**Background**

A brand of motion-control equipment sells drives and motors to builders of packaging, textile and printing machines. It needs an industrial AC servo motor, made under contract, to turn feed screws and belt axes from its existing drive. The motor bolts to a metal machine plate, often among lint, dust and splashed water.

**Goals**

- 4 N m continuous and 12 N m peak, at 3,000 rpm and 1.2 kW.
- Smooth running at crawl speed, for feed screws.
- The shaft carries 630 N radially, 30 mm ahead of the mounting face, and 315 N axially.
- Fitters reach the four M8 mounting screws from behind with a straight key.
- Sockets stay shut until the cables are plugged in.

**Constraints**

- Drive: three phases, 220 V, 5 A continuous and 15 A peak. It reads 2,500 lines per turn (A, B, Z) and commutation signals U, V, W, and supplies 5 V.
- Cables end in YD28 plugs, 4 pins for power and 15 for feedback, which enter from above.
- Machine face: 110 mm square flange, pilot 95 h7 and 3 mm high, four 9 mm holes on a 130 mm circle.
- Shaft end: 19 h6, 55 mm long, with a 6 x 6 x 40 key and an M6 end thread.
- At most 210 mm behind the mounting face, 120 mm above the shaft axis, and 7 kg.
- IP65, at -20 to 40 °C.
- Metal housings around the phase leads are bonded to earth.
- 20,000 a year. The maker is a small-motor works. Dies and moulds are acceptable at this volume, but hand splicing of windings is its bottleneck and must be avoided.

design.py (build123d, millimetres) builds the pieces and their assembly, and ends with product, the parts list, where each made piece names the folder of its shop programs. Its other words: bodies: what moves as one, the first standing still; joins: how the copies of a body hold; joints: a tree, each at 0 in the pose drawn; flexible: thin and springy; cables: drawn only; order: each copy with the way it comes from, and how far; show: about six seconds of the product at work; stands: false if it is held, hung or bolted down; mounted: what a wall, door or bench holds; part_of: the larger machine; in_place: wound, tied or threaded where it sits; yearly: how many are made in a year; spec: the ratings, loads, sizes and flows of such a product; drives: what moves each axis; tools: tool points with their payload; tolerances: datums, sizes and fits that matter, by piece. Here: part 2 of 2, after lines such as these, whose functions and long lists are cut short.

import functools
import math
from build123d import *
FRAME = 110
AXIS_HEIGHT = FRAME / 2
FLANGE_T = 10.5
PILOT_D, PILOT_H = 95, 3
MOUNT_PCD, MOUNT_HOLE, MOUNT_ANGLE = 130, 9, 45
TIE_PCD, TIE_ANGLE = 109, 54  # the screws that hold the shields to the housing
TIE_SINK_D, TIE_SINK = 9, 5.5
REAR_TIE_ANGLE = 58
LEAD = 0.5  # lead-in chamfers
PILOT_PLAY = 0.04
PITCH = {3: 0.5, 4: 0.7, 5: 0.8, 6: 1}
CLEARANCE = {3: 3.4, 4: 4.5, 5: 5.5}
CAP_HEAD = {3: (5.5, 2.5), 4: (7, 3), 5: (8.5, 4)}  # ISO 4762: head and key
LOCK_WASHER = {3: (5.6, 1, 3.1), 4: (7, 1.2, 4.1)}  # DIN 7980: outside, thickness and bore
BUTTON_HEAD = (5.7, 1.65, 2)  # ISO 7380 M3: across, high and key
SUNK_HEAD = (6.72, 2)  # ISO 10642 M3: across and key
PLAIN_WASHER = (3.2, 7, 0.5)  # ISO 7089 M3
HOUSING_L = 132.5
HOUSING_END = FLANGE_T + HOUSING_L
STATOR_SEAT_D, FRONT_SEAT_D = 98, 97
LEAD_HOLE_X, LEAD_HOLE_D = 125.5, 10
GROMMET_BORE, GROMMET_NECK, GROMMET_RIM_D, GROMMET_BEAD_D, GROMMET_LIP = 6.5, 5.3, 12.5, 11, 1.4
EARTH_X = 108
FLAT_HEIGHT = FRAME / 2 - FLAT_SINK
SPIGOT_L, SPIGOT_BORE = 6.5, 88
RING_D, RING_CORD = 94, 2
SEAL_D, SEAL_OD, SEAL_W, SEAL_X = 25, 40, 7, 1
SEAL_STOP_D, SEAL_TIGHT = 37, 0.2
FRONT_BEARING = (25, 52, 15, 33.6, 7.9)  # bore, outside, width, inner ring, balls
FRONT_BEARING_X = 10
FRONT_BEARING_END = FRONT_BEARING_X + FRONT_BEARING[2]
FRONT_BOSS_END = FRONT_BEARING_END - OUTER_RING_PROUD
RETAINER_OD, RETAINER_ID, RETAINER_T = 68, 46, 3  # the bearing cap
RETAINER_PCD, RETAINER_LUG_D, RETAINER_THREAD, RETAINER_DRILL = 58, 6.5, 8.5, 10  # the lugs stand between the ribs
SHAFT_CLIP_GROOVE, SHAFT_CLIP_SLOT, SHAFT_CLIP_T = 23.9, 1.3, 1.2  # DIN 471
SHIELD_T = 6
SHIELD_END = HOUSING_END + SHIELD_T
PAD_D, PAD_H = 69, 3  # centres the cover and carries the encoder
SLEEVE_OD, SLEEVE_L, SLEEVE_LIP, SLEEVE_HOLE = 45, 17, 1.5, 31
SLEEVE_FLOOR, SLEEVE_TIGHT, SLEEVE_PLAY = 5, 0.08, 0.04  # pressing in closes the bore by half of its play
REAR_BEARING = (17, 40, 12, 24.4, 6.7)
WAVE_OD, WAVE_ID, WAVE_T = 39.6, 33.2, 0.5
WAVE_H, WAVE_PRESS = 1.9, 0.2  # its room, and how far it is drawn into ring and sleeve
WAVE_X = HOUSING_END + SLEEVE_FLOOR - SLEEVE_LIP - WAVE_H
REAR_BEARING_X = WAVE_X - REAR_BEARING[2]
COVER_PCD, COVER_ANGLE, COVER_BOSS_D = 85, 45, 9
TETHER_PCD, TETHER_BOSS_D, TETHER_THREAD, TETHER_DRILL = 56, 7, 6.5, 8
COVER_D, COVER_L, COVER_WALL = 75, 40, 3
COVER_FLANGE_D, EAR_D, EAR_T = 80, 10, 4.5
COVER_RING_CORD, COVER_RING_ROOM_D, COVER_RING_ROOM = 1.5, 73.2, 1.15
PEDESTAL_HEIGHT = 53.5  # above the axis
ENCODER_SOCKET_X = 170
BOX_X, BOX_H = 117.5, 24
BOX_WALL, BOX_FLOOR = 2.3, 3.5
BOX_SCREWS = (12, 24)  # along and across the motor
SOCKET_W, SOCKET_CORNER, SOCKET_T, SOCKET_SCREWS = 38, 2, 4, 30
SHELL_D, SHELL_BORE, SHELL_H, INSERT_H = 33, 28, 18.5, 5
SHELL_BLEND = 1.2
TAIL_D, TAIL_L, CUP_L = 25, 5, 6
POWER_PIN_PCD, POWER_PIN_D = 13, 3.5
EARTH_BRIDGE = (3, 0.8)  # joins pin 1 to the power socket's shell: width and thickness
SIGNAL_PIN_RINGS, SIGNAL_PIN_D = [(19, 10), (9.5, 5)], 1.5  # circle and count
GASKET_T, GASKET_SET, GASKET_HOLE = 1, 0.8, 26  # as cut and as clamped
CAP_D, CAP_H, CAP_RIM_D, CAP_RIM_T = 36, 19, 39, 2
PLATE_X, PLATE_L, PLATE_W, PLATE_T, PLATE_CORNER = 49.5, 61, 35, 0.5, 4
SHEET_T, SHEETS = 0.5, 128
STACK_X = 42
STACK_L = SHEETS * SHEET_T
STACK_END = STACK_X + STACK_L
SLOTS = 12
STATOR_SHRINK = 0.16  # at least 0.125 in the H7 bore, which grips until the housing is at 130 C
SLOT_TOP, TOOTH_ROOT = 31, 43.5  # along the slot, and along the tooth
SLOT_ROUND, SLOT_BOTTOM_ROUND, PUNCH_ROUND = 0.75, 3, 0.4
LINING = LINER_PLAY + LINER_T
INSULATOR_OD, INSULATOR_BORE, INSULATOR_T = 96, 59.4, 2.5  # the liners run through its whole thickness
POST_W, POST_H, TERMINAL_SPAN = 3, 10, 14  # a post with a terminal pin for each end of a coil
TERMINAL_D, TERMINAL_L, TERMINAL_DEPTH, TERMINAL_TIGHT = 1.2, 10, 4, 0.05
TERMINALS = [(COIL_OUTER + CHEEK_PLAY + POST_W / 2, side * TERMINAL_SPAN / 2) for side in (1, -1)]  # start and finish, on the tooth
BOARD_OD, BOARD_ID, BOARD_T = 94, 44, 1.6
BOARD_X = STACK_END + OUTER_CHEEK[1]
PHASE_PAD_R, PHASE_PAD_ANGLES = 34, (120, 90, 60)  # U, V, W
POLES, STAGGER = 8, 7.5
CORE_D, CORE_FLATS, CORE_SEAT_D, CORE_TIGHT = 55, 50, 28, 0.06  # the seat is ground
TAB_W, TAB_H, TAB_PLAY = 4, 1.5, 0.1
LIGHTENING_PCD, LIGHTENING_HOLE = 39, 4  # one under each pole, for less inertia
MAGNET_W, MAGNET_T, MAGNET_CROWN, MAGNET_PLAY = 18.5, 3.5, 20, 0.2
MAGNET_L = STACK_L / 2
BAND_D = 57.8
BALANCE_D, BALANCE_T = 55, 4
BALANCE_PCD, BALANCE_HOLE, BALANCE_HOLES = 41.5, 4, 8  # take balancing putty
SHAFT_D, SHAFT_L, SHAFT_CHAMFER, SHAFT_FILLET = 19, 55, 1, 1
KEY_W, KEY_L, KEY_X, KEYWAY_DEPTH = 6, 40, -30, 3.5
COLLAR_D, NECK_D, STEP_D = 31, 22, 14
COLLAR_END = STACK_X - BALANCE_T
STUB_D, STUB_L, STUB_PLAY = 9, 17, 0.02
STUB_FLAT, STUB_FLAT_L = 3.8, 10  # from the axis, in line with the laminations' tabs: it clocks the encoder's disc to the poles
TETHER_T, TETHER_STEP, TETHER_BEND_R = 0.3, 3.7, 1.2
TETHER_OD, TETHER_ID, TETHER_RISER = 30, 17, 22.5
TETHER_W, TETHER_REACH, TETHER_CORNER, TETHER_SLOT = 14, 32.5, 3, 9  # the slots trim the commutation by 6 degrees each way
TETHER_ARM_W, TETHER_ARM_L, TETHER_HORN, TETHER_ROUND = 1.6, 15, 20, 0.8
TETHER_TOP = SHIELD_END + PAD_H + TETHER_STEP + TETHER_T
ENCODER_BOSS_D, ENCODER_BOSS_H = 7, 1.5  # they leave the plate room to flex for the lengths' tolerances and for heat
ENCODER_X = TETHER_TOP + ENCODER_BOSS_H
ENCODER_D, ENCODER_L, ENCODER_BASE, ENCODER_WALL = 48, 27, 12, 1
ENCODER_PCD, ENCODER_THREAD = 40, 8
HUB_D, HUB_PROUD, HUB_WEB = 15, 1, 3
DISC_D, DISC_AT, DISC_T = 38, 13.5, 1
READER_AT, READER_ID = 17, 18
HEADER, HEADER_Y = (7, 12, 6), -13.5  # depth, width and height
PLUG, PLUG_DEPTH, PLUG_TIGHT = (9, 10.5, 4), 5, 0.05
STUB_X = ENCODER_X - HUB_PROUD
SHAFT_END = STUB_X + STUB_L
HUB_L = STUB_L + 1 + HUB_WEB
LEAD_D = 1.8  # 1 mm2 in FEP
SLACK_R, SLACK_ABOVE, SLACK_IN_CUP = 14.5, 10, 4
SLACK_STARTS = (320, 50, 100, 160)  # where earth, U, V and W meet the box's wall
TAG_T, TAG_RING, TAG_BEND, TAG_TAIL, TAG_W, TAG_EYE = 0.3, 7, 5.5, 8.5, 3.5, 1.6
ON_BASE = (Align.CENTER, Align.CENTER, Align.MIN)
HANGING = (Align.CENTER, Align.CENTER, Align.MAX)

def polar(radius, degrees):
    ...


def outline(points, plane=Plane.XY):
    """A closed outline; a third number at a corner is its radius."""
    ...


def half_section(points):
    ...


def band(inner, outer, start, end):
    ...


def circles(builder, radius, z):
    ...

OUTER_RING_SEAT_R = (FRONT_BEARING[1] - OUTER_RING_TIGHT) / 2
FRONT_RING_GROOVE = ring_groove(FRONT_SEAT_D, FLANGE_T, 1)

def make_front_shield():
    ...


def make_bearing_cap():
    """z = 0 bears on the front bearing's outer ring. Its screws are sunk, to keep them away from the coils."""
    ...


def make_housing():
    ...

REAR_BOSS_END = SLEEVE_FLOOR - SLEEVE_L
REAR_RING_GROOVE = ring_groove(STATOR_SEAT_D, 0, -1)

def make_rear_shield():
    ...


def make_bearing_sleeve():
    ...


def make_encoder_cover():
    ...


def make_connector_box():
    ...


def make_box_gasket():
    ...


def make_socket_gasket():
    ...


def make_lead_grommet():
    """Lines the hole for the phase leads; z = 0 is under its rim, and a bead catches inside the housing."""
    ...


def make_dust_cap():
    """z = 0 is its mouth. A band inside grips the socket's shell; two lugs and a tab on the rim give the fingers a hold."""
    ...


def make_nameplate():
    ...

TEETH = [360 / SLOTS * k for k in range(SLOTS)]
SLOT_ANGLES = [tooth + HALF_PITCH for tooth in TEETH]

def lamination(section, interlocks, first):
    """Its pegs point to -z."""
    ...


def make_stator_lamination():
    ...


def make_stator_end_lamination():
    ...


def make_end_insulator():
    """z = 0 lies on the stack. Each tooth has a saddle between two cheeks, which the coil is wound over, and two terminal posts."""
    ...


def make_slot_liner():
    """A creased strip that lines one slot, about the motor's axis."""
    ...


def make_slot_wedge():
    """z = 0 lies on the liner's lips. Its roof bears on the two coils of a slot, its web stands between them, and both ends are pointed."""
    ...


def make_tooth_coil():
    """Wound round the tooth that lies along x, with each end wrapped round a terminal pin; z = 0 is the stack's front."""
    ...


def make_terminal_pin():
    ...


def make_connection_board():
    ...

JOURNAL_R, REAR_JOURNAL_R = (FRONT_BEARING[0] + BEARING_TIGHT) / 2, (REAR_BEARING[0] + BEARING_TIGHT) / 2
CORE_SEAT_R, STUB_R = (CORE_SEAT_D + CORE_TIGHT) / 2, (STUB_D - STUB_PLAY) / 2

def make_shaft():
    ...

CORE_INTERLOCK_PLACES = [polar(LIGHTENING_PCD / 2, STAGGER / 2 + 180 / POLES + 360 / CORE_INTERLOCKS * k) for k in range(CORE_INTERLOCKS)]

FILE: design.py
def rotor_section():
    """A seat for each magnet. The tab lies half the offset from a pole, so the rear pack is the same as the front one, turned over."""
    with BuildSketch() as section:
        Circle(CORE_D / 2)
        with PolarLocations(CORE_FLATS / 2, POLES, STAGGER / 2):
            Rectangle(2 * MAGNET_T, MAGNET_W + MAGNET_PLAY, align=(Align.MIN, Align.CENTER), mode=Mode.SUBTRACT)
        Circle(CORE_SEAT_D / 2, mode=Mode.SUBTRACT)
        with Locations((CORE_SEAT_D / 2, 0)):
            RectangleRounded(2 * TAB_H, TAB_W - TAB_PLAY, PUNCH_ROUND)
        with PolarLocations(LIGHTENING_PCD / 2, POLES, STAGGER / 2):
            Circle(LIGHTENING_HOLE / 2, mode=Mode.SUBTRACT)
    return section.sketch


def make_rotor_lamination():
    return lamination(rotor_section(), CORE_INTERLOCK_PLACES, first=False)


def make_rotor_end_lamination():
    return lamination(rotor_section(), CORE_INTERLOCK_PLACES, first=True)


def magnet_section():
    with BuildSketch() as loaf:
        Rectangle(MAGNET_T, MAGNET_W, align=(Align.MIN, Align.CENTER))
        with Locations((MAGNET_T - MAGNET_CROWN, 0)):
            Circle(MAGNET_CROWN, mode=Mode.INTERSECT)
    return loaf.sketch


def make_magnet():
    with BuildPart() as magnet:
        extrude(magnet_section(), amount=MAGNET_L, dir=(0, 0, 1))
    return magnet.part


ROWS = [(0, STAGGER / 2), (MAGNET_L, -STAGGER / 2)]  # where each row of magnets starts, and its angle


def make_rotor_band():
    """Glass tape, whose resin fills the valleys between the magnets."""
    with BuildPart() as tape:
        for start, angle in ROWS:
            with BuildSketch(Plane.XY.offset(start)):
                Circle(BAND_D / 2)
                Circle(CORE_D / 2, mode=Mode.SUBTRACT)
                with PolarLocations(CORE_FLATS / 2, POLES, angle):
                    add(magnet_section(), mode=Mode.SUBTRACT)
            extrude(amount=MAGNET_L)
    return tape.part


def make_balance_ring():
    with BuildPart() as ring:
        with BuildSketch():
            Circle(BALANCE_D / 2)
            Circle(CORE_SEAT_D / 2, mode=Mode.SUBTRACT)
            with PolarLocations(BALANCE_PCD / 2, BALANCE_HOLES):
                Circle(BALANCE_HOLE / 2, mode=Mode.SUBTRACT)
        extrude(amount=BALANCE_T)
    return ring.part


# Encoder; z = 0 is the front of its body


def spring_plate_plan():
    """A ring with two feet. From a horn beside each foot, a thin arm runs along the tangent to an eye under the encoder."""
    half = TETHER_ARM_W / 2
    with BuildSketch() as plan:
        Circle(TETHER_OD / 2)
        RectangleRounded(TETHER_W, 2 * TETHER_REACH, TETHER_CORNER)
        with PolarLocations(ENCODER_PCD / 2, 2):
            Circle(ENCODER_BOSS_D / 2)
            Rectangle(TETHER_ARM_W, TETHER_ARM_L, align=(Align.CENTER, Align.MIN))
            Polygon((-half, TETHER_ARM_L), (half, TETHER_ARM_L), (half, TETHER_HORN), (-ENCODER_PCD / 2, TETHER_HORN), (-ENCODER_PCD / 2, 0), align=None)
        fillet([v for v in plan.vertices() if 1 < abs(v.Y) < TETHER_RISER], TETHER_ROUND)
        Circle(TETHER_ID / 2, mode=Mode.SUBTRACT)
        with PolarLocations(ENCODER_PCD / 2, 2):
            Circle(CLEARANCE[3] / 2, mode=Mode.SUBTRACT)
        with Locations((0, TETHER_PCD / 2), (0, -TETHER_PCD / 2)):
            SlotOverall(TETHER_SLOT, CLEARANCE[3], mode=Mode.SUBTRACT)
    return plan.sketch


def make_spring_plate():
    """Stiff about the axis only: the arms give across the feet, the cranks along them, and both along the shaft. z = 0 is under the feet."""
    top, inner, outer, tight, wide = TETHER_STEP + TETHER_T, TETHER_RISER - TETHER_T / 2, TETHER_RISER + TETHER_T / 2, TETHER_BEND_R, TETHER_BEND_R + TETHER_T
    side = [(outer, top, wide), (outer, TETHER_T, tight), (TETHER_REACH, TETHER_T), (TETHER_REACH, 0), (inner, 0, wide), (inner, TETHER_STEP, tight)]
    with BuildPart() as plate:
        extrude(outline(side + [(-y, z, *r) for y, z, *r in side[::-1]], Plane.YZ), amount=TETHER_REACH, both=True)
        extrude(spring_plate_plan(), amount=top, dir=(0, 0, 1), mode=Mode.INTERSECT)
    return plate.part


def make_encoder_body():
    r = ENCODER_D / 2
    with BuildPart() as body:
        revolve(half_section([(HUB_D / 2 + 0.03, 0), (r, 0), (r, READER_AT), (r - 3, READER_AT), (r - 3, ENCODER_BASE), (HUB_D / 2 + 0.03, ENCODER_BASE)]), Axis.Z)
        with Locations((0, 0, -ENCODER_BOSS_H)):
            with PolarLocations(ENCODER_PCD / 2, 2):
                Cylinder(ENCODER_BOSS_D / 2, ENCODER_BOSS_H, align=ON_BASE)
                Cylinder(3 / 2, ENCODER_THREAD, align=ON_BASE, mode=Mode.SUBTRACT)
    return body.part


def make_encoder_hub():
    """The hollow shaft with its code disc, whose U track rises at the flat in the bore."""
    r, web, end = HUB_D / 2, HUB_L - HUB_WEB - HUB_PROUD, HUB_L - HUB_PROUD
    with BuildPart() as hub:
        revolve(half_section([(STUB_D / 2, LEAD - HUB_PROUD), (STUB_D / 2 + LEAD, -HUB_PROUD), (r, -HUB_PROUD), (r, end), (CLEARANCE[4] / 2, end), (CLEARANCE[4] / 2, web), (STUB_D / 2, web)]), Axis.Z)
        revolve(band(r, DISC_D / 2, DISC_AT, DISC_AT + DISC_T), Axis.Z)
        with Locations((STUB_FLAT + STUB_PLAY, 0, web)):
            Box(STUB_D / 4, STUB_D, STUB_FLAT_L, align=(Align.MIN, Align.CENTER, Align.MAX))
    return hub.part


PLUG_SEAT = (PLUG_DEPTH - HEADER[0] / 2, HEADER_Y, READER_AT + BOARD_T + HEADER[2] / 2)


def plug_section(tight=0):
    """The plug from its end; a cut corner keys it."""
    y, z = (PLUG[1] + tight) / 2, (PLUG[2] + tight) / 2
    return outline([(-y, -z), (y, -z), (y, z - 1), (y - 1, z), (-y, z)], Plane.YZ)


def make_encoder_board():
    """The ring board with the detector, two line drivers and the header."""
    with BuildPart() as board:
        revolve(band(READER_ID / 2, ENCODER_D / 2 - ENCODER_WALL - 0.5, READER_AT, READER_AT + BOARD_T), Axis.Z)
        with Locations((0, DISC_D / 2 - 4, READER_AT)):
            Box(8, 6, 2, align=HANGING)
        with Locations((0, 0, READER_AT + BOARD_T)):
            with PolarLocations(DISC_D / 2 - 3, 2, 40, 200):
                Box(4, 10, 1.5, align=ON_BASE)
            with Locations((0, HEADER_Y)):
                Box(*HEADER, align=ON_BASE)
        extrude(Pos(PLUG_SEAT) * plug_section(), amount=PLUG_DEPTH, dir=(-1, 0, 0), mode=Mode.SUBTRACT)
    return board.part


def make_encoder_cap():
    r, top = ENCODER_D / 2, ENCODER_L - ENCODER_WALL
    with BuildPart() as cap:
        revolve(half_section([(r, READER_AT), (r, ENCODER_L, 1.5), (HUB_D / 2 - 2, ENCODER_L), (HUB_D / 2 - 2, top), (r - ENCODER_WALL, top), (r - ENCODER_WALL, READER_AT)]), Axis.Z)
        with Locations((-r, HEADER_Y + 2, PLUG_SEAT[2])):
            Box(2 * r - 8, HEADER[1] + 6, HEADER[2] + 2, mode=Mode.SUBTRACT)  # the way in for the plug
    return cap.part


def make_encoder_plug():
    with BuildPart() as plug:
        extrude(plug_section(PLUG_TIGHT), amount=PLUG[0], dir=(-1, 0, 0))
    return plug.part


# Sockets; z = 0 is under the flange

POWER_PIN_ANGLES = (180, 270, 0, 90)  # 1 earth, 2 U, 3 V, 4 W
POWER_PINS = [polar(POWER_PIN_PCD / 2, a) for a in POWER_PIN_ANGLES]
SIGNAL_PINS = [polar(circle / 2, 360 / count * k) for circle, count in SIGNAL_PIN_RINGS for k in range(count)]


def flange_socket(pins, pin_d, earthed=False):
    top = SOCKET_T + SHELL_H
    with BuildPart() as socket:
        with BuildSketch():
            RectangleRounded(SOCKET_W, SOCKET_W, SOCKET_CORNER)
            with GridLocations(SOCKET_SCREWS, SOCKET_SCREWS, 2, 2):
                Circle(CLEARANCE[3] / 2, mode=Mode.SUBTRACT)
        extrude(amount=SOCKET_T)
        revolve(half_section([(0, -TAIL_L), (TAIL_D / 2, -TAIL_L), (TAIL_D / 2, 1), (SHELL_D / 2, 1), (SHELL_D / 2, top - LEAD), (SHELL_D / 2 - LEAD, top),
                              (SHELL_BORE / 2, top), (SHELL_BORE / 2, SOCKET_T + INSERT_H), (0, SOCKET_T + INSERT_H)]), Axis.Z)
        fillet(circles(socket, SHELL_D / 2, SOCKET_T), SHELL_BLEND)
        if earthed:
            with Locations((*pins[0], -TAIL_L)):
                Box((TAIL_D - POWER_PIN_PCD) / 2, *EARTH_BRIDGE, align=(Align.MAX, Align.CENTER, Align.MAX))
        with Locations((-SHELL_BORE / 2, 0, SOCKET_T)):
            Box(3, 2.5, SHELL_H - 1, align=ON_BASE)  # keys the plug
        with Locations(*[(*pin, -TAIL_L - CUP_L) for pin in pins]):  # contacts, with solder cups below
            Cylinder(pin_d / 2, CUP_L + TAIL_L + top - 3, align=ON_BASE)
    return socket.part


def make_power_socket():
    return flange_socket(POWER_PINS, POWER_PIN_D, earthed=True)


def make_encoder_socket():
    return flange_socket(SIGNAL_PINS, SIGNAL_PIN_D)


# Standard parts


def make_inner_ring(bore, outside, width, land, ball):
    with BuildPart() as ring:
        revolve(band(bore / 2, land / 2, 0, width), Axis.Z)
        chamfer(ring.edges().filter_by(GeomType.CIRCLE).sort_by(SortBy.RADIUS)[:2], LEAD)
        with Locations((0, 0, width / 2)):  # the raceway
            Torus((bore + outside + 1) / 4, ball / 2, mode=Mode.SUBTRACT)
    return ring.part


def make_outer_ring(bore, outside, width, land, ball):
    r, rim = outside / 2, outside / 2 - (land - bore) / 2
    with BuildPart() as ring:
        revolve(half_section([(land / 2 + 0.03, 0.3), (rim, 0.3), (rim, 0), (r - LEAD, 0), (r, LEAD), (r, width - LEAD), (r - LEAD, width), (rim, width),
                              (rim, width - 0.3), (land / 2 + 0.03, width - 0.3)]), Axis.Z)
        with Locations((0, 0, width / 2)):
            Torus((bore + outside + 1) / 4, ball / 2 - 0.03)
    return ring.part


def make_shaft_seal():
    """z = 0 is its closed side."""
    r, room, w = SEAL_D / 2, (SEAL_OD + SEAL_TIGHT - SEAL_D) / 2, SEAL_W
    case = [(0.93, 0), (1, 0.1), (1, 0.9), (0.93, 1), (0.76, 1), (0.72, 0.95), (0.72, 0.28)]
    lip = [(0.3, 0.28), (0.25, 0.42), (0.3, 0.56), (0.22, 0.7), (0.22, 0.95), (0.16, 0.95), (0, 0.72), (0.205, 0.28), (0.22, 0)]
    with BuildPart() as seal:
        revolve(half_section([(r + a * room, b * w) for a, b in case] + [(r + a * w, b * w) for a, b in lip]), Axis.Z)
    return seal.part


def make_seal_spring():
    with BuildPart() as spring:
        with Locations((0, 0, 0.82 * SEAL_W)):
            Torus(SEAL_D / 2 + 0.3 * SEAL_W, 0.08 * SEAL_W)
    return spring.part


def make_wave_washer():
    rise = (WAVE_H - WAVE_T) / 2 + WAVE_PRESS
    rims = [Edge.make_spline([(*polar(d / 2, a), rise + polar(rise, 3 * a)[0]) for a in range(0, 360, 10)], periodic=True) for d in (WAVE_ID, WAVE_OD)]
    with BuildPart() as washer:
        extrude(Face.make_surface_from_curves(*rims), amount=WAVE_T, dir=(0, 0, 1))
    return washer.part


def make_shaft_circlip():
    inner, back, lug, gap, hole = SHAFT_CLIP_GROOVE / 2, 3, 4.4, 4.2, 2
    with BuildPart() as clip:
        with BuildSketch():
            with Locations((0, 0.2 * back)):
                Circle(inner + 0.8 * back)
            Rectangle(gap + 4 * hole, inner + lug, align=(Align.CENTER, Align.MAX))
            Circle(inner + lug, mode=Mode.INTERSECT)
            Circle(inner, mode=Mode.SUBTRACT)
            Rectangle(gap, 2 * inner, align=(Align.CENTER, Align.MAX), mode=Mode.SUBTRACT)
            with Locations(*[(side * (gap / 2 + hole), -inner - lug / 2 + 0.5) for side in (-1, 1)]):
                Circle(hole / 2, mode=Mode.SUBTRACT)
        extrude(amount=SHAFT_CLIP_T)
    return clip.part


def make_key():
    with BuildPart() as key:
        with BuildSketch():
            SlotOverall(KEY_L, KEY_W)
        extrude(amount=KEY_W)
        chamfer(key.edges().filter_by(Plane.XY), 0.3)
    return key.part


def make_o_ring(bore, cord):
    with BuildPart() as ring:
        Torus((bore + cord) / 2, cord / 2)
    return ring.part


def make_cap_screw(size, length):
    head, key = CAP_HEAD[size]
    with BuildPart() as screw:
        revolve(half_section([(0, -length), (0.38 * size, -length), (size / 2, 0.12 * size - length), (size / 2, 0), (head / 2, 0), (head / 2, 0.9 * size),
                              (0.45 * head, size), (0, size)]), Axis.Z)
        with BuildSketch(Plane.XY.offset(size)):
            RegularPolygon(key / 2, 6, major_radius=False)
        extrude(amount=-0.55 * size, mode=Mode.SUBTRACT)
    return screw.part


def make_button_screw(size, length):
    head, high, key = BUTTON_HEAD
    with BuildPart() as screw:
        with BuildSketch(Plane.XZ):
            with BuildLine():
                Polyline((0.6 * key, high), (0, high), (0, -length), (0.38 * size, -length), (size / 2, 0.12 * size - length), (size / 2, 0), (head / 2, 0), (head / 2, 0.15 * high))
                RadiusArc((0.6 * key, high), (head / 2, 0.15 * high), size)
            make_face()
        revolve(axis=Axis.Z)
        with BuildSketch(Plane.XY.offset(high)):
            RegularPolygon(key / 2, 6, major_radius=False)
        extrude(amount=-0.35 * size, mode=Mode.SUBTRACT)
    return screw.part


def make_sunk_screw(size, length):
    """z = 0 is its top face."""
    head, key = SUNK_HEAD
    with BuildPart() as screw:
        revolve(half_section([(0, -length), (0.4 * size, -length), (size / 2, 0.1 * size - length), (size / 2, (size - head) / 2), (head / 2, 0), (0, 0)]), Axis.Z)
        with BuildSketch():
            RegularPolygon(key / 2, 6, major_radius=False)
        extrude(amount=-0.4 * size, mode=Mode.SUBTRACT)
    return screw.part


def make_lock_washer(size):
    """As it lies when clamped flat."""
    outside, thick, bore = LOCK_WASHER[size]
    with BuildPart() as washer:
        revolve(band(bore / 2, outside / 2, 0, thick), Axis.Z)
        with Locations(Location((outside / 2, 0, thick / 2), (30, 0, 0))):
            Box(outside / 2, 0.2, 4 * thick, mode=Mode.SUBTRACT)
    return washer.part


def make_plain_washer():
    with BuildPart() as washer:
        revolve(band(PLAIN_WASHER[0] / 2, PLAIN_WASHER[1] / 2, 0, PLAIN_WASHER[2]), Axis.Z)
    return washer.part


def make_earth_tag():
    with BuildPart() as tag:
        with BuildSketch():
            Circle(TAG_RING / 2)
            Rectangle(TAG_BEND, TAG_W, align=(Align.MIN, Align.CENTER))
            Circle(CLEARANCE[4] / 2 - 0.1, mode=Mode.SUBTRACT)
        extrude(amount=TAG_T)
        with BuildSketch(Plane.YZ.offset(TAG_BEND)):
            Rectangle(TAG_W, TAG_TAIL - TAG_W / 2, align=(Align.CENTER, Align.MIN))
            with Locations((0, TAG_TAIL - TAG_W / 2)):
                Circle(TAG_W / 2)
                Circle(TAG_EYE / 2, mode=Mode.SUBTRACT)
        extrude(amount=TAG_T)
    return tag.part


# Places in the motor


def on_axis(x, angle=0, radius=0):
    """At x along the shaft, turned about it and moved out; the piece's z points to the rear."""
    return Plane((x, 0, AXIS_HEIGHT), x_dir=(0, 1, 0), z_dir=(1, 0, 0)).location * Rot(0, 0, angle) * Pos(radius, 0, 0)


def spot(x, across, up):
    return [x, across, AXIS_HEIGHT + up]


def grid(x, z, along, across):
    return [Location((x + a * along / 2, b * across / 2, z)) for a in (-1, 1) for b in (-1, 1)]


FORWARD = Rot(180, 0, 0)  # turns a piece's z to the front
OUTWARD = Rot(0, 90, 0)  # turns a piece's z away from the axis
FLAT_Z = AXIS_HEIGHT + FLAT_HEIGHT
BOX_Z = FLAT_Z + GASKET_SET
POWER_SOCKET_Z = BOX_Z + BOX_H + GASKET_SET
ENCODER_SOCKET_Z = AXIS_HEIGHT + PEDESTAL_HEIGHT + GASKET_SET
SOCKETS = [(BOX_X, POWER_SOCKET_Z), (ENCODER_SOCKET_X, ENCODER_SOCKET_Z)]
GASKET_DROP = (GASKET_SET + GASKET_T) / 2
BOX_SCREW_SEATS = grid(BOX_X, BOX_Z + BOX_FLOOR, *BOX_SCREWS)
SOCKET_SCREW_SEATS = [seat for x, z in SOCKETS for seat in grid(x, z + SOCKET_T, SOCKET_SCREWS, SOCKET_SCREWS)]
TETHER_SEATS = [on_axis(SHIELD_END + PAD_H + TETHER_T, a, TETHER_PCD / 2) for a in (90, 270)]
PACK_ENDS = [on_axis(STACK_X), on_axis(STACK_END) * FORWARD]
QUARTERS = (0, 90, 180, 270)

if __name__ == "__main__":
    stator_lamination, rotor_lamination, insulator = make_stator_lamination(), make_rotor_lamination(), make_end_insulator()
    liner, wedge, coil, magnet, balance_ring = make_slot_liner(), make_slot_wedge(), make_tooth_coil(), make_magnet(), make_balance_ring()
    socket_gasket, dust_cap, shield_ring = make_socket_gasket(), make_dust_cap(), make_o_ring(RING_D, RING_CORD)
    m5x16, m4x10, m3x10, m3x6, sunk_m3x10 = make_cap_screw(5, 16), make_cap_screw(4, 10), make_cap_screw(3, 10), make_button_screw(3, 6), make_sunk_screw(3, 10)
    lock_washer, plain_washer, terminal_pin, rotor_end_lamination = make_lock_washer(3), make_plain_washer(), make_terminal_pin(), make_rotor_end_lamination()
    assembly = Compound(children=[
        on_axis(FLANGE_T) * make_housing(),  # Housing-1
        on_axis(0) * make_front_shield(),  # Front shield-1
        on_axis(HOUSING_END) * make_rear_shield(),  # Rear shield-1
        on_axis(HOUSING_END + REAR_BOSS_END) * make_bearing_sleeve(),  # Bearing sleeve-1
        on_axis(SHIELD_END) * make_encoder_cover(),  # Encoder cover-1
        Location((BOX_X, 0, BOX_Z)) * make_connector_box(),  # Connector box-1
        Location((PLATE_X, 0, FLAT_Z)) * make_nameplate(),  # Nameplate-1
        on_axis(STACK_X) * make_stator_end_lamination(),  # Stator end lamination-1
        *[on_axis(STACK_X + k * SHEET_T) * stator_lamination for k in range(1, SHEETS)],  # Stator lamination
        on_axis(STACK_X) * FORWARD * insulator,  # End insulator-1
        on_axis(STACK_END) * insulator,  # End insulator-2
        *[on_axis(STACK_X - INSULATOR_T, a) * liner for a in SLOT_ANGLES],  # Slot liner
        *[on_axis(STACK_X + STACK_L / 2, a, SLOT_TOP + LINING) * OUTWARD * wedge for a in SLOT_ANGLES],  # Slot wedge
        *[on_axis(STACK_X, a) * coil for a in TEETH],  # Stator coil
        *[on_axis(STACK_END + POST_H - TERMINAL_DEPTH, a) * Pos(at) * terminal_pin for a in TEETH for at in TERMINALS],  # Terminal pin
        on_axis(BOARD_X) * make_connection_board(),  # Connection board-1
        on_axis(0) * make_shaft(),  # Shaft-1
        on_axis(KEY_X, 0, SHAFT_D / 2 - KEYWAY_DEPTH) * OUTWARD * make_key(),  # Key-1
        *[end * rotor_end_lamination for end in PACK_ENDS],  # Rotor end lamination
        *[end * Pos(0, 0, k * SHEET_T) * rotor_lamination for end in PACK_ENDS for k in range(1, SHEETS // 2)],  # Rotor lamination
        *[on_axis(STACK_X + start, a + 360 / POLES * k, CORE_FLATS / 2) * magnet for start, a in ROWS for k in range(POLES)],  # Rotor magnet
        on_axis(STACK_X) * make_rotor_band(),  # Rotor band-1
        *[on_axis(x) * balance_ring for x in (COLLAR_END, STACK_END)],  # Balance ring
        on_axis(FRONT_BEARING_X) * make_inner_ring(*FRONT_BEARING),  # Front bearing inner ring-1
        on_axis(FRONT_BEARING_X) * make_outer_ring(*FRONT_BEARING),  # Front bearing outer ring-1
        on_axis(REAR_BEARING_X) * make_inner_ring(*REAR_BEARING),  # Rear bearing inner ring-1
        on_axis(REAR_BEARING_X) * make_outer_ring(*REAR_BEARING),  # Rear bearing outer ring-1
        on_axis(FRONT_BEARING_END) * make_bearing_cap(),  # Bearing cap-1
        *[on_axis(FRONT_BEARING_END + RETAINER_T, a, RETAINER_PCD / 2) * sunk_m3x10 for a in QUARTERS],  # Bearing cap screw
        on_axis(FRONT_BEARING_X - SHAFT_CLIP_T) * make_shaft_circlip(),  # Shaft circlip-1
        on_axis(WAVE_X - WAVE_PRESS) * make_wave_washer(),  # Wave washer-1
        on_axis(SEAL_X + SEAL_W) * FORWARD * make_shaft_seal(),  # Shaft seal-1
        on_axis(SEAL_X + SEAL_W) * FORWARD * make_seal_spring(),  # Shaft seal garter-1
        on_axis(sum(FRONT_RING_GROOVE[1:]) / 2) * shield_ring,  # Shield O-ring-1
        on_axis(HOUSING_END + sum(REAR_RING_GROOVE[1:]) / 2) * shield_ring,  # Shield O-ring-2
        on_axis(SHIELD_END + COVER_RING_ROOM / 2) * make_o_ring(PAD_D, COVER_RING_CORD),  # Cover O-ring-1
        on_axis(SHIELD_END + PAD_H) * make_spring_plate(),  # Encoder spring plate-1
        on_axis(ENCODER_X) * make_encoder_body(),  # Encoder body-1
        on_axis(ENCODER_X) * make_encoder_hub(),  # Encoder hub-1
        on_axis(ENCODER_X) * make_encoder_board(),  # Encoder board-1
        on_axis(ENCODER_X) * make_encoder_cap(),  # Encoder cap-1
        on_axis(ENCODER_X) * Pos(PLUG_SEAT) * make_encoder_plug(),  # Encoder plug-1
        Location((BOX_X, 0, BOX_Z - GASKET_DROP)) * make_box_gasket(),  # Box gasket-1
        *[Location((x, 0, z - GASKET_DROP)) * socket_gasket for x, z in SOCKETS],  # Socket gasket
        Location((BOX_X, 0, POWER_SOCKET_Z)) * make_power_socket(),  # Power socket-1
        Location((ENCODER_SOCKET_X, 0, ENCODER_SOCKET_Z)) * make_encoder_socket(),  # Encoder socket-1
        *[Location((x, 0, z + SOCKET_T + SHELL_H + CAP_RIM_T - CAP_H)) * dust_cap for x, z in SOCKETS],  # Dust cap
        Location((LEAD_HOLE_X, 0, FLAT_Z)) * make_lead_grommet(),  # Lead grommet-1
        Location((EARTH_X, 0, FLAT_Z)) * make_earth_tag(),  # Earth tag-1
        Location((EARTH_X, 0, FLAT_Z + TAG_T)) * make_lock_washer(4),  # Earth lock washer-1
        Location((EARTH_X, 0, FLAT_Z + TAG_T + LOCK_WASHER[4][1])) * make_cap_screw(4, 6),  # Earth screw-1
        *[on_axis(TIE_SINK, TIE_ANGLE + a, TIE_PCD / 2) * FORWARD * m5x16 for a in QUARTERS],  # Shield screw
        *[on_axis(SHIELD_END, REAR_TIE_ANGLE + a, TIE_PCD / 2) * m5x16 for a in QUARTERS],  # Shield screw
        *[on_axis(SHIELD_END + EAR_T, COVER_ANGLE + a, COVER_PCD / 2) * m4x10 for a in QUARTERS],  # Cover screw
        on_axis(STUB_X + HUB_L) * m4x10,  # Hub screw-1
        *[on_axis(TETHER_TOP - TETHER_T, a, ENCODER_PCD / 2) * FORWARD * m3x6 for a in (0, 180)],  # Plate screw
        *[seat * Pos(0, 0, PLAIN_WASHER[2]) * m3x6 for seat in TETHER_SEATS],  # Plate screw
        *[seat * plain_washer for seat in TETHER_SEATS],  # Plate washer
        *[seat * Pos(0, 0, LOCK_WASHER[3][1]) * m3x10 for seat in BOX_SCREW_SEATS + SOCKET_SCREW_SEATS],  # Connector screw
        *[seat * lock_washer for seat in BOX_SCREW_SEATS + SOCKET_SCREW_SEATS],  # Lock washer
    ])


def copies(piece, last, first=1):
    return [f"{piece}-{k}" for k in range(first, last + 1)]


def put(names, way=None, travel=0):
    names = [names] if isinstance(names, str) else names
    return {"put": names, "from": way, "travel": travel} if way else {"put": names}


def pack(name, sheets, way):
    """Stacked and locked in the stamping die, and handled as one piece from there on."""
    return {"group": name, "steps": [put(sheets[0]), *[put(sheet, way, 2) for sheet in sheets[1:]]]}


def in_box(radius, angle, z):
    x, y = polar(radius, angle)
    return [BOX_X + x, y, z]


def slack_turn(start, cup):
    """Round the inside of the box from one angle, and in to the cup at the other: the slack lets the socket be lifted for soldering."""
    low, high = BOX_Z + BOX_FLOOR + SLACK_ABOVE, POWER_SOCKET_Z - TAIL_L - CUP_L + SLACK_IN_CUP
    sweep = (cup - 120 - start) % 360
    turn = [["frame", in_box(SLACK_R, start + sweep * k / 3, low + (high - low) * k / 3), [*polar(1, start + sweep * k / 3 + 90), 0.1]] for k in range(4)]
    return [*turn, ["frame", in_box(POWER_PIN_PCD / 2, cup, high), [*polar(1, cup + 110), 0]]]


def phase_lead(pad, start, cup, colour):
    """From its pad on the board, up through the grommet, and with slack to its solder cup."""
    x, y = polar(GROMMET_BORE / 4 - 0.1, cup)
    return {"d": LEAD_D, "finish": f"{colour} plastic", "through": [
        ["frame", spot(BOARD_X + BOARD_T, *polar(PHASE_PAD_R, pad)), REAR],
        ["frame", [LEAD_HOLE_X + x, y, FLAT_Z - GROMMET_NECK / 2], ABOVE], *slack_turn(start, cup)]}


def encoder_lead(lane, d, pin, colour):
    """From the plug to the socket's cups, with a whole turn round the encoder, so that the cover comes off far enough to unplug it."""
    x, loop = ENCODER_X + PLUG_SEAT[2], (ENCODER_D + PAD_D) / 4 - 0.5
    turn = [["frame", spot(x + 3 * lane - 1.7 * k, *polar(loop, 180 - 57 * k)), [-0.06, *polar(1, 90 - 57 * k)]] for k in range(8)]
    return {"d": d, "finish": f"{colour} plastic", "through": [
        ["frame", spot(x + lane, PLUG_SEAT[0] - PLUG[0], HEADER_Y + 3 * lane), [0, -1, 0]], *turn,
        ["frame", [ENCODER_SOCKET_X + pin[0], pin[1], ENCODER_SOCKET_Z - TAIL_L - CUP_L], ABOVE]]}


FRONT, REAR, ABOVE = [-1, 0, 0], [1, 0, 0], [0, 0, 1]
STATOR_STACK = ["Stator end lamination-1", *copies("Stator lamination", SHEETS - 1)]
ROTOR_PACKS = [[f"Rotor end lamination-{n + 1}", *copies("Rotor lamination", (n + 1) * (SHEETS // 2 - 1), n * (SHEETS // 2 - 1) + 1)] for n in range(2)]
ROTOR_STACK, PINS = ROTOR_PACKS[0] + ROTOR_PACKS[1], copies("Terminal pin", 2 * SLOTS)
COILS, LINERS, WEDGES, MAGNETS = copies("Stator coil", SLOTS), copies("Slot liner", SLOTS), copies("Slot wedge", SLOTS), copies("Rotor magnet", 2 * POLES)
ENCODER = "incremental hollow-shaft encoder 48 mm, 2500 lines with UVW for 8 poles, bore 9 with a flat, line driver, 5 V 0.2 A"
SEAL = "rotary shaft seal 25 x 40 x 7, type A, fkm"

product = {
    "name": "AC servo motor, 110 mm flange, 1.2 kW",
    "yearly": 20000,
    "pieces": {
        "Housing": {"folder": "housing", "material": "aluminium 6063-T6", "finish": "#26262b paint"},
        # The front shield is coated black and then turned: only mounting face, pilot and seats are bright, edges and recess stay black
        "Front shield": {"folder": "front_shield", "material": "aluminium A380", "finish": "aluminium", "inside": "#26262b paint"},
        "Rear shield": {"folder": "rear_shield", "material": "aluminium A380", "finish": "#26262b paint"},
        "Bearing sleeve": {"folder": "bearing_sleeve", "material": "steel C45", "finish": "bright steel"},
        "Encoder cover": {"folder": "encoder_cover", "material": "aluminium A380", "finish": "#26262b paint"},
        "Connector box": {"folder": "connector_box", "material": "aluminium A380", "finish": "#26262b paint"},
        "Nameplate": {"folder": "nameplate", "material": "aluminium 1050-H14", "finish": "aluminium"},
        "Stator lamination": {"folder": "stator_lamination", "material": "electrical steel M400-50A", "finish": "steel"},
        "Stator end lamination": {"folder": "stator_end_lamination", "material": "electrical steel M400-50A", "finish": "steel"},
        "End insulator": {"folder": "end_insulator", "material": "PBT-GF30 V0", "finish": "#e6dcbe plastic"},
        "Slot liner": {"folder": "slot_liner", "material": "PET", "finish": "white plastic", "flexible": True},
        "Slot wedge": {"folder": "slot_wedge", "material": "PBT-GF30 V0", "finish": "#e6dcbe plastic"},
        "Stator coil": {"bought": "enamelled copper winding wire 0.5 mm, grade 2, class F, 144 turns, 2.3 ohm", "material": "copper", "finish": "copper", "grams": 45},
        "Terminal pin": {"bought": "press-in solder pin 1.2 x 10, knurled, tinned brass", "material": "brass, tinned", "finish": "tinned", "grams": 0.1},
        "Connection board": {"folder": "connection_board", "material": "FR4", "finish": "green plastic"},
        "Shaft": {"folder": "shaft", "material": "steel C45", "finish": "bright steel"},
        "Key": {"bought": "parallel key DIN6885 A 6 x 6 x 40, steel C45", "material": "steel C45", "finish": "bright steel", "grams": 10.9},
        "Rotor lamination": {"folder": "rotor_lamination", "material": "electrical steel M400-50A", "finish": "steel"},
        "Rotor end lamination": {"folder": "rotor_end_lamination", "material": "electrical steel M400-50A", "finish": "steel"},
        "Rotor magnet": {"bought": "sintered neodymium loaf magnet N38SH, 32 x 18.5 x 3.5", "material": "neodymium", "finish": "nickel", "grams": 12.3},
        "Rotor band": {"bought": "resin-loaded glass banding tape, class F", "material": "glass fibre and epoxy", "finish": "#d8d2a0 plastic", "grams": 15},
        "Balance ring": {"folder": "balance_ring", "material": "brass C260", "finish": "brass"},
        # Both bearings are shielded and greased for life, with C3 play.
        "Front bearing inner ring": {"bought": "BEARING 6205", "grams": 36},
        "Front bearing outer ring": {"bought": "BEARING 6205", "grams": 92},
        "Rear bearing inner ring": {"bought": "BEARING 6203", "grams": 18},
        "Rear bearing outer ring": {"bought": "BEARING 6203", "grams": 47},
        "Bearing cap": {"folder": "bearing_cap", "material": "structural steel S355", "finish": "zinc steel"},
        "Shaft circlip": {"bought": "shaft circlip DIN 471 25 x 1.2, groove 23.9 x 1.3", "material": "spring steel", "finish": "blackened spring steel", "grams": 1.8, "flexible": True},
        "Wave washer": {"bought": "wave spring washer for bearing 6203, 39.6 x 33.2 x 0.5, free height 3, 70 N at 1.9", "material": "spring steel", "finish": "bright steel", "grams": 1.4, "flexible": True},
        "Shaft seal": {"bought": SEAL, "material": "rubber FKM", "finish": "#4a1c14 rubber", "grams": 11},

        "Shaft seal garter": {"bought": SEAL, "material": "stainless steel 304", "finish": "bright steel", "grams": 0.6},
        "Shield O-ring": {"bought": "ORING 94x2", "material": "rubber NBR"},
        "Cover O-ring": {"bought": "ORING 69x1.5", "material": "rubber NBR"},
        "Encoder spring plate": {"folder": "spring_plate", "material": "stainless spring steel 301", "finish": "stainless steel"},
        "Encoder body": {"bought": ENCODER, "material": "aluminium", "finish": "aluminium", "grams": 65, "threads": [
            {"male": False, "d": 3, "pitch": PITCH[3], "from": [x, 0, -ENCODER_BOSS_H], "to": [x, 0, ENCODER_THREAD - ENCODER_BOSS_H]} for x in (-ENCODER_PCD / 2, ENCODER_PCD / 2)]},
        "Encoder hub": {"bought": ENCODER, "material": "stainless steel 303", "finish": "bright steel", "grams": 22},
        "Encoder board": {"bought": ENCODER, "material": "FR4", "finish": "green plastic", "grams": 6},
        "Encoder cap": {"bought": ENCODER, "material": "PBT-GF30", "finish": "black plastic", "grams": 4},
        "Encoder plug": {"bought": "keyed crimp plug, 2 x 8 ways, 1.25 mm pitch, 1 A", "material": "PA6", "finish": "white plastic", "grams": 0.6},
        "Box gasket": {"folder": "box_gasket", "material": "rubber NBR", "finish": "black rubber"},
        "Socket gasket": {"folder": "socket_gasket", "material": "rubber NBR", "finish": "black rubber"},
        "Power socket": {"bought": "circular flange connector YD28, 4 pins, earth pin bonded to the shell, 500 V 25 A, IP65", "material": "zinc", "finish": "#26262b paint", "grams": 62},
        "Encoder socket": {"bought": "circular flange connector YD28, 15 pins, 5 A, IP65", "material": "zinc", "finish": "#26262b paint", "grams": 60},
        "Dust cap": {"folder": "dust_cap", "material": "TPE", "finish": "black plastic"},
        "Lead grommet": {"folder": "lead_grommet", "material": "silicone", "finish": "black rubber"},
        "Earth tag": {"bought": "solder tag M4, tail bent up 90 deg", "material": "brass, tinned", "finish": "tinned", "grams": 0.15},  # its seat is masked from the coating
        "Earth lock washer": {"bought": "spring lock washer M4, DIN 7980, square section, 4.1 x 7 x 1.2", "material": "zinc steel", "finish": "zinc steel", "grams": 0.2},
        "Earth screw": {"bought": "ISO4762 M4x6"},
        # Bearing cap, shield, cover, hub and plate screws go in with medium thread lock; the others have lock washers.
        "Bearing cap screw": {"bought": "ISO10642 M3x10"},
        "Shield screw": {"bought": "ISO4762 M5x16", "finish": "blackened steel"},
        "Cover screw": {"bought": "ISO4762 M4x10", "finish": "blackened steel"},
        "Hub screw": {"bought": "ISO4762 M4x10", "finish": "blackened steel"},
        "Plate screw": {"bought": "ISO7380 M3x6"},
        "Plate washer": {"bought": "ISO7089 M3"},
        "Connector screw": {"bought": "ISO4762 M3x10", "finish": "blackened steel"},
        "Lock washer": {"bought": "spring lock washer M3, DIN 7980, square section, 3.1 x 5.6 x 1", "material": "spring steel", "finish": "blackened steel", "grams": 0.1},
    },
    "bodies": {
        "frame": ["Housing-1"],
        "rotor": ["Shaft-1", "Key-1", *ROTOR_STACK, *MAGNETS, "Rotor band-1", "Balance ring-1", "Balance ring-2", "Front bearing inner ring-1",
                  "Rear bearing inner ring-1", "Shaft circlip-1", "Encoder hub-1", "Hub screw-1"],
    },
    "joins": [
        *[[a, b, "press"] for sheets in (STATOR_STACK, *ROTOR_PACKS) for a, b in zip(sheets, sheets[1:])],  # peg in pit
        *[[sheet, "Housing-1", "press"] for sheet in STATOR_STACK],  # a shrink fit: the pack slides into the housing, heated to 170 C
        # Impregnating varnish bonds stack, insulators, coils, liners, wedges and board wherever they touch; one neighbour of each is named
        ["End insulator-1", STATOR_STACK[0], "glue"], ["End insulator-2", STATOR_STACK[-1], "glue"], ["Connection board-1", "End insulator-2", "glue"],
        *[[name, "End insulator-2", "glue"] for name in COILS],
        *[[name, coil, "glue"] for name, coil in zip(LINERS, COILS)],
        *[[name, coil, "glue"] for name, coil in zip(WEDGES, COILS)],
        *[[pin, "End insulator-2", "press"] for pin in PINS],
        *[[pin, COILS[k // 2], "solder"] for k, pin in enumerate(PINS)],
        *[[pin, "Connection board-1", "solder"] for pin in PINS],
        *[[sheet, "Shaft-1", "press"] for sheet in ROTOR_STACK],
        # Each magnet is glued along its whole row of laminations; the middle one is named
        *[[name, ROTOR_PACKS[k // POLES][SHEETS // 4 - 1 + k // POLES], "glue"] for k, name in enumerate(MAGNETS)],
        *[["Rotor band-1", name, "glue"] for name in MAGNETS],
        *[[name, "Shaft-1", "press"] for name in ("Balance ring-1", "Balance ring-2", "Front bearing inner ring-1", "Rear bearing inner ring-1")],
        ["Key-1", "Shaft-1", "press"],  # tight in its P9 keyway, which is drawn at the key's size
        ["Front bearing outer ring-1", "Front shield-1", "press"],
        ["Bearing sleeve-1", "Rear shield-1", "press"],
        ["Shaft seal-1", "Front shield-1", "press"],
        ["Encoder plug-1", "Encoder board-1", "press"],  # held by its contacts and a friction lock
        ["Dust cap-1", "Power socket-1", "press"], ["Dust cap-2", "Encoder socket-1", "press"],
        ["Lead grommet-1", "Housing-1", "snap"],
        ["Nameplate-1", "Housing-1", "glue"],
    ],
    "joints": [{"name": "shaft", "type": "hinge", "on": "frame", "moves": "rotor", "at": spot(FRONT_BEARING_X, 0, 0), "axis": [1, 0, 0]}],
    # All twelve coils drive all sixteen magnets, with no gearing; one of each is named
    "drives": [{"joint": "shaft", "by": ["Stator coil-1", "Rotor magnet-1"], "rated": 4, "peak": 12, "speed": 18000, "brake": False}],
    "tools": [{"on": "Shaft-1", "at": spot(KEY_X, 0, 0), "payload_kg": 64}],  # no load is lifted: this is the 630 N that a pulley may put on the shaft
    # Power rail: three phases of 220 V from the servo drive, 5 A rated and 15 A peak, on socket pins 2, 3 and 4. Leads U, V and W
    #   (1 mm2) pass the grommet to the connection board, which joins four coils in parallel to each phase and all twelve to the star point.
    #   The drive limits the current and guards the winding by its thermal model; the fuses are ahead of the drive.
    # Earth: pin 1, by its own lead (1 mm2) to the tag under the earth screw in the housing. The power socket's shell is bridged to pin 1,
    #   and the connector box is screwed metal to metal on the housing, inside its gasket.
    # Encoder rail: 5 V, 0.2 A from the drive on pins 2 and 3, with the shield on pin 1: the red lead. A, B and Z (pins 4 to 9, the blue
    #   lead) and U, V and W (pins 10 to 15, the grey lead) go from the encoder's line drivers to the drive's receivers.
    # There is no brake, fan or temperature sensor. The emergency stop acts in the drive's cabinet, by contactor or safe torque-off.
    "cables": [
        *[phase_lead(*lead) for lead in zip(PHASE_PAD_ANGLES, SLACK_STARTS[1:], POWER_PIN_ANGLES[1:], ("brown", "black", "grey"))],
        {"d": LEAD_D, "finish": "#9acd32 plastic", "through": [
            ["frame", [EARTH_X + TAG_BEND, 0, FLAT_Z + TAG_TAIL - TAG_W / 2], [0, -1, 0.1]], *slack_turn(SLACK_STARTS[0], POWER_PIN_ANGLES[0])]},
        encoder_lead(-1, 2.6, SIGNAL_PINS[5], "blue"),
        encoder_lead(0, 2.6, SIGNAL_PINS[13], "grey"),
        encoder_lead(1, 2, SIGNAL_PINS[2], "red"),
    ],
    # The phase leads are soldered to the board before the stator goes in, and drawn out through the grommet from the open rear end.
    # The power socket is soldered to its leads before it is screwed down. The encoder socket goes on the cover with its harness
    # and plug ready made. The encoder's hub fits the shaft one way; with the rotor locked by direct current, its body is trimmed and clamped.
    "order": [
        pack("stator pack", STATOR_STACK, REAR), pack("front rotor pack", ROTOR_PACKS[0], REAR), pack("rear rotor pack", ROTOR_PACKS[1], FRONT),
        {"group": "terminal insulator", "steps": [put("End insulator-2"), put(PINS, REAR, 10)]},
        {"group": "stator", "steps": [
            put("@stator pack"), put(LINERS, REAR, 75), put("End insulator-1", FRONT, 20), put("@terminal insulator", REAR, 20),
            *[{"put": [name], "in_place": "wound"} for name in COILS],
            put(WEDGES, REAR, 90), put("Connection board-1", REAR, 10)]},
        {"group": "rotor", "steps": [
            put("Shaft-1"), put("Balance ring-1", REAR, 140), put("@front rotor pack", REAR, 135), put("@rear rotor pack", REAR, 105),
            *[put(name, [0, *polar(1, ROWS[k // POLES][1] + 360 / POLES * k)], 10) for k, name in enumerate(MAGNETS)],
            put("Balance ring-2", REAR, 75), {"put": ["Rotor band-1"], "in_place": "wound"},
            put(["Rear bearing inner ring-1", "Rear bearing outer ring-1"], REAR, 45)]},
        {"group": "drive end", "steps": [
            put("Front shield-1"), put(["Front bearing inner ring-1", "Front bearing outer ring-1"], REAR, 25),
            put("Bearing cap-1", REAR, 10), put(copies("Bearing cap screw", 4), REAR, 15),
            put("Shield O-ring-1", REAR, 25), put("@rotor", REAR, 90), put("Shaft circlip-1", FRONT, 70)]},
        {"group": "rear end", "steps": [
            put("Rear shield-1"), put("Bearing sleeve-1", FRONT, 20), put("Wave washer-1", FRONT, 20), put("Shield O-ring-2", FRONT, 15)]},
        {"group": "encoder", "steps": [
            put(["Encoder body-1", "Encoder hub-1", "Encoder board-1", "Encoder cap-1"]), put("Encoder spring plate-1", FRONT, 10), put(copies("Plate screw", 2), FRONT, 15)]},
        {"group": "cover", "steps": [
            put("Encoder cover-1"), put("Socket gasket-2", ABOVE, 10), put("Encoder socket-1", ABOVE, 15),
            put(copies("Lock washer", 12, 9), ABOVE, 22), put(copies("Connector screw", 12, 9), ABOVE, 32)]},
        put("Housing-1"),
        put("@stator", REAR, 120), put("Lead grommet-1", ABOVE, 10),
        put("@drive end", FRONT, 170), put(copies("Shield screw", 4), FRONT, 30),
        put("@rear end", REAR, 45), put(copies("Shield screw", 8, 5), REAR, 45),
        put(["Shaft seal-1", "Shaft seal garter-1"], FRONT, 70),
        put("Earth tag-1", ABOVE, 10), put("Earth lock washer-1", ABOVE, 12), put("Earth screw-1", ABOVE, 18),
        put("Box gasket-1", ABOVE, 12), put("Connector box-1", ABOVE, 12), put(copies("Lock washer", 4), ABOVE, 25), put(copies("Connector screw", 4), ABOVE, 35),
        put("Socket gasket-1", ABOVE, 10), put("Power socket-1", ABOVE, 15), put(copies("Lock washer", 8, 5), ABOVE, 22), put(copies("Connector screw", 8, 5), ABOVE, 32),
        put("@encoder", REAR, 25), put("Hub screw-1", REAR, 25), put(copies("Plate washer", 2), REAR, 35), put(copies("Plate screw", 4, 3), REAR, 40),
        put("Cover O-ring-1", REAR, 40), put("Encoder plug-1", [0, -1, 0], 30), put("@cover", REAR, 40), put(copies("Cover screw", 4), REAR, 50),
        put("Key-1", [0, 1, 0], 10), put("Nameplate-1", ABOVE, 10), put(copies("Dust cap", 2), ABOVE, 25),
    ],
    "show": [
        {"move": {"shaft": 90}, "seconds": 0.7}, {"move": {"shaft": 270}, "seconds": 0.9},
        {"move": {"shaft": 1440}, "seconds": 2.2, "steady": True}, {"move": {"shaft": 0}, "seconds": 2.2}],
    "stands": False,
    "mounted": ["Front shield-1"],
    "part_of": "servo axis of a machine, whose cabinet holds the drive and its fuses",
    # The faces with a "place" set the wave washer's room and the spring plate's height to 0.2 either way.
    "tolerances": {
        "Front shield": {"general": "ISO 2768-mK", "datums": [[FRAME / 2 - 3, 0, 0], [PILOT_D / 2, 0, -PILOT_H / 2]], "features": [
            {"at": [PILOT_D / 2, 0, -PILOT_H / 2], "size": "h7"},
            {"at": [OUTER_RING_SEAT_R, 0, FRONT_BEARING_X + 5], "size": [-0.014, 0.005], "position": 0.03, "ra": 0.8},  # 52 M6
            {"at": [(FRONT_SEAT_D - PILOT_PLAY) / 2, 0, FLANGE_T + SPIGOT_L - 1], "size": "js6", "position": 0.03},
            {"at": [SEAL_OD / 2, 0, SEAL_W], "size": "H8"},
            {"at": [*polar(FRAME / 2 + 3, MOUNT_ANGLE), FLANGE_T], "place": 0.05},
            {"at": [OUTER_RING_SEAT_R - 2, 0, FRONT_BEARING_X], "place": 0.03},
            {"at": [OUTER_RING_SEAT_R + 2, 0, FRONT_BOSS_END], "place": 0.03}]},
        "Housing": {"general": "ISO 2768-mK", "datums": [[FLAT_HEIGHT - 2, 0, 0], [STATOR_SEAT_D / 2, 0, HOUSING_L / 2]], "features": [
            {"at": [STATOR_SEAT_D / 2, 0, HOUSING_L / 2], "size": "H7"},
            {"at": [FRONT_SEAT_D / 2, 0, SPIGOT_L], "size": "H7", "position": 0.04},
            {"at": [FLAT_HEIGHT - 2, 0, HOUSING_L], "place": 0.1}]},
        "Rear shield": {"general": "ISO 2768-mK", "datums": [[FRAME / 2 - 3, 0, 0], [(STATOR_SEAT_D - PILOT_PLAY) / 2, 0, 1 - SPIGOT_L]], "features": [
            {"at": [(STATOR_SEAT_D - PILOT_PLAY) / 2, 0, 1 - SPIGOT_L], "size": "js6"},
            {"at": [SLEEVE_OD / 2, 0, 0], "size": "H6", "position": 0.03},
            {"at": [(PAD_D - PILOT_PLAY) / 2, 0, SHIELD_T + 1], "size": "h8"},
            {"at": [SLEEVE_OD / 2 - 3, 0, SLEEVE_FLOOR], "place": 0.05},
            {"at": [TETHER_PCD / 2, 0, SHIELD_T + PAD_H], "place": 0.05}]},
        "Bearing sleeve": {"general": "ISO 2768-mK", "datums": [[SLEEVE_OD / 2 - 3, 0, SLEEVE_L], [(SLEEVE_OD + SLEEVE_TIGHT) / 2, 0, SLEEVE_L / 2]], "features": [
            {"at": [(SLEEVE_OD + SLEEVE_TIGHT) / 2, 0, SLEEVE_L / 2], "size": "h6"},
            {"at": [(REAR_BEARING[1] + SLEEVE_PLAY) / 2, 0, SLEEVE_L / 2], "size": "H6", "position": 0.02, "ra": 0.8},
            {"at": [SLEEVE_HOLE / 2 + 2, 0, SLEEVE_L - SLEEVE_LIP], "place": 0.05}]},
        "Encoder cover": {"general": "ISO 2768-mK", "datums": [[COVER_FLANGE_D / 2 - 1.5, 0, 0], [PAD_D / 2, 0, PAD_H]], "features": [
            {"at": [PAD_D / 2, 0, PAD_H], "size": "H8"},
            {"at": [PAD_D / 2 + 1, 0, COVER_RING_ROOM], "place": 0.05}]},
        # The laminations' carbide dies hold the two diameters that grip.
        **{name: {"features": [{"at": [-(STATOR_SEAT_D + STATOR_SHRINK) / 2, 0, SHEET_T / 2], "size": [0, 0.03]}]} for name in ("Stator lamination", "Stator end lamination")},
        **{name: {"features": [{"at": [-CORE_SEAT_D / 2, 0, SHEET_T / 2], "size": "H7"}]} for name in ("Rotor lamination", "Rotor end lamination")},
        "Balance ring": {"general": "ISO 2768-mK", "datums": [[BALANCE_D / 2 - 2, 0, 0], [CORE_SEAT_D / 2, 0, BALANCE_T / 2]], "features": [
            {"at": [CORE_SEAT_D / 2, 0, BALANCE_T / 2], "size": "H7"}]},
        "Shaft": {"general": "ISO 2768-mK", "datums": [[COLLAR_D / 2 - 1.5, 0, FRONT_BEARING_END], [JOURNAL_R, 0, FRONT_BEARING_X + 5]], "features": [
            {"at": [-SHAFT_D / 2, 0, KEY_X], "size": "h6", "position": 0.02, "ra": 0.8},
            {"at": [JOURNAL_R, 0, FRONT_BEARING_X + 5], "size": "h5", "ra": 0.4},  # h5 from the drawn size is k5 on the bearing's bore, here and at the rear
            {"at": [REAR_JOURNAL_R, 0, REAR_BEARING_X + 5], "size": "h5", "position": 0.015, "ra": 0.4},
            {"at": [-CORE_SEAT_R, 0, STACK_X + MAGNET_L], "size": "h6", "position": 0.02, "ra": 0.8},
            {"at": [-STUB_R, 0, STUB_X + STUB_L / 2], "size": "js6", "position": 0.015, "ra": 0.8},
            {"at": [STUB_FLAT, 0, SHAFT_END - STUB_FLAT_L / 2], "place": 0.02},
            {"at": [NECK_D / 2 - 1, 0, REAR_BEARING_X], "place": 0.1},
            {"at": [STEP_D / 2 - 1, 0, STUB_X], "place": 0.1}]},
    },
    "spec": {
        "size": [SHAFT_L + SHIELD_END + COVER_L, FRAME, 159], "grams": 6000,
        "volts": 220, "watts": 1200, "ip": 65, "rpm": 3000, "celsius": [-20, 40],
        "mates": [["Front shield-1", f"PCD {MOUNT_PCD}"], ["Shaft-1", "M6"]],
        "loads": [{"on": "Shaft-1", "newtons": 630, "way": [0, 0, -1], "at": spot(KEY_X, 0, 0)}, {"on": "Shaft-1", "newtons": 315, "way": REAR, "at": spot(-SHAFT_L, 0, 0)},
                  {"joint": "shaft", "newton_metres": 12}],
    },
}
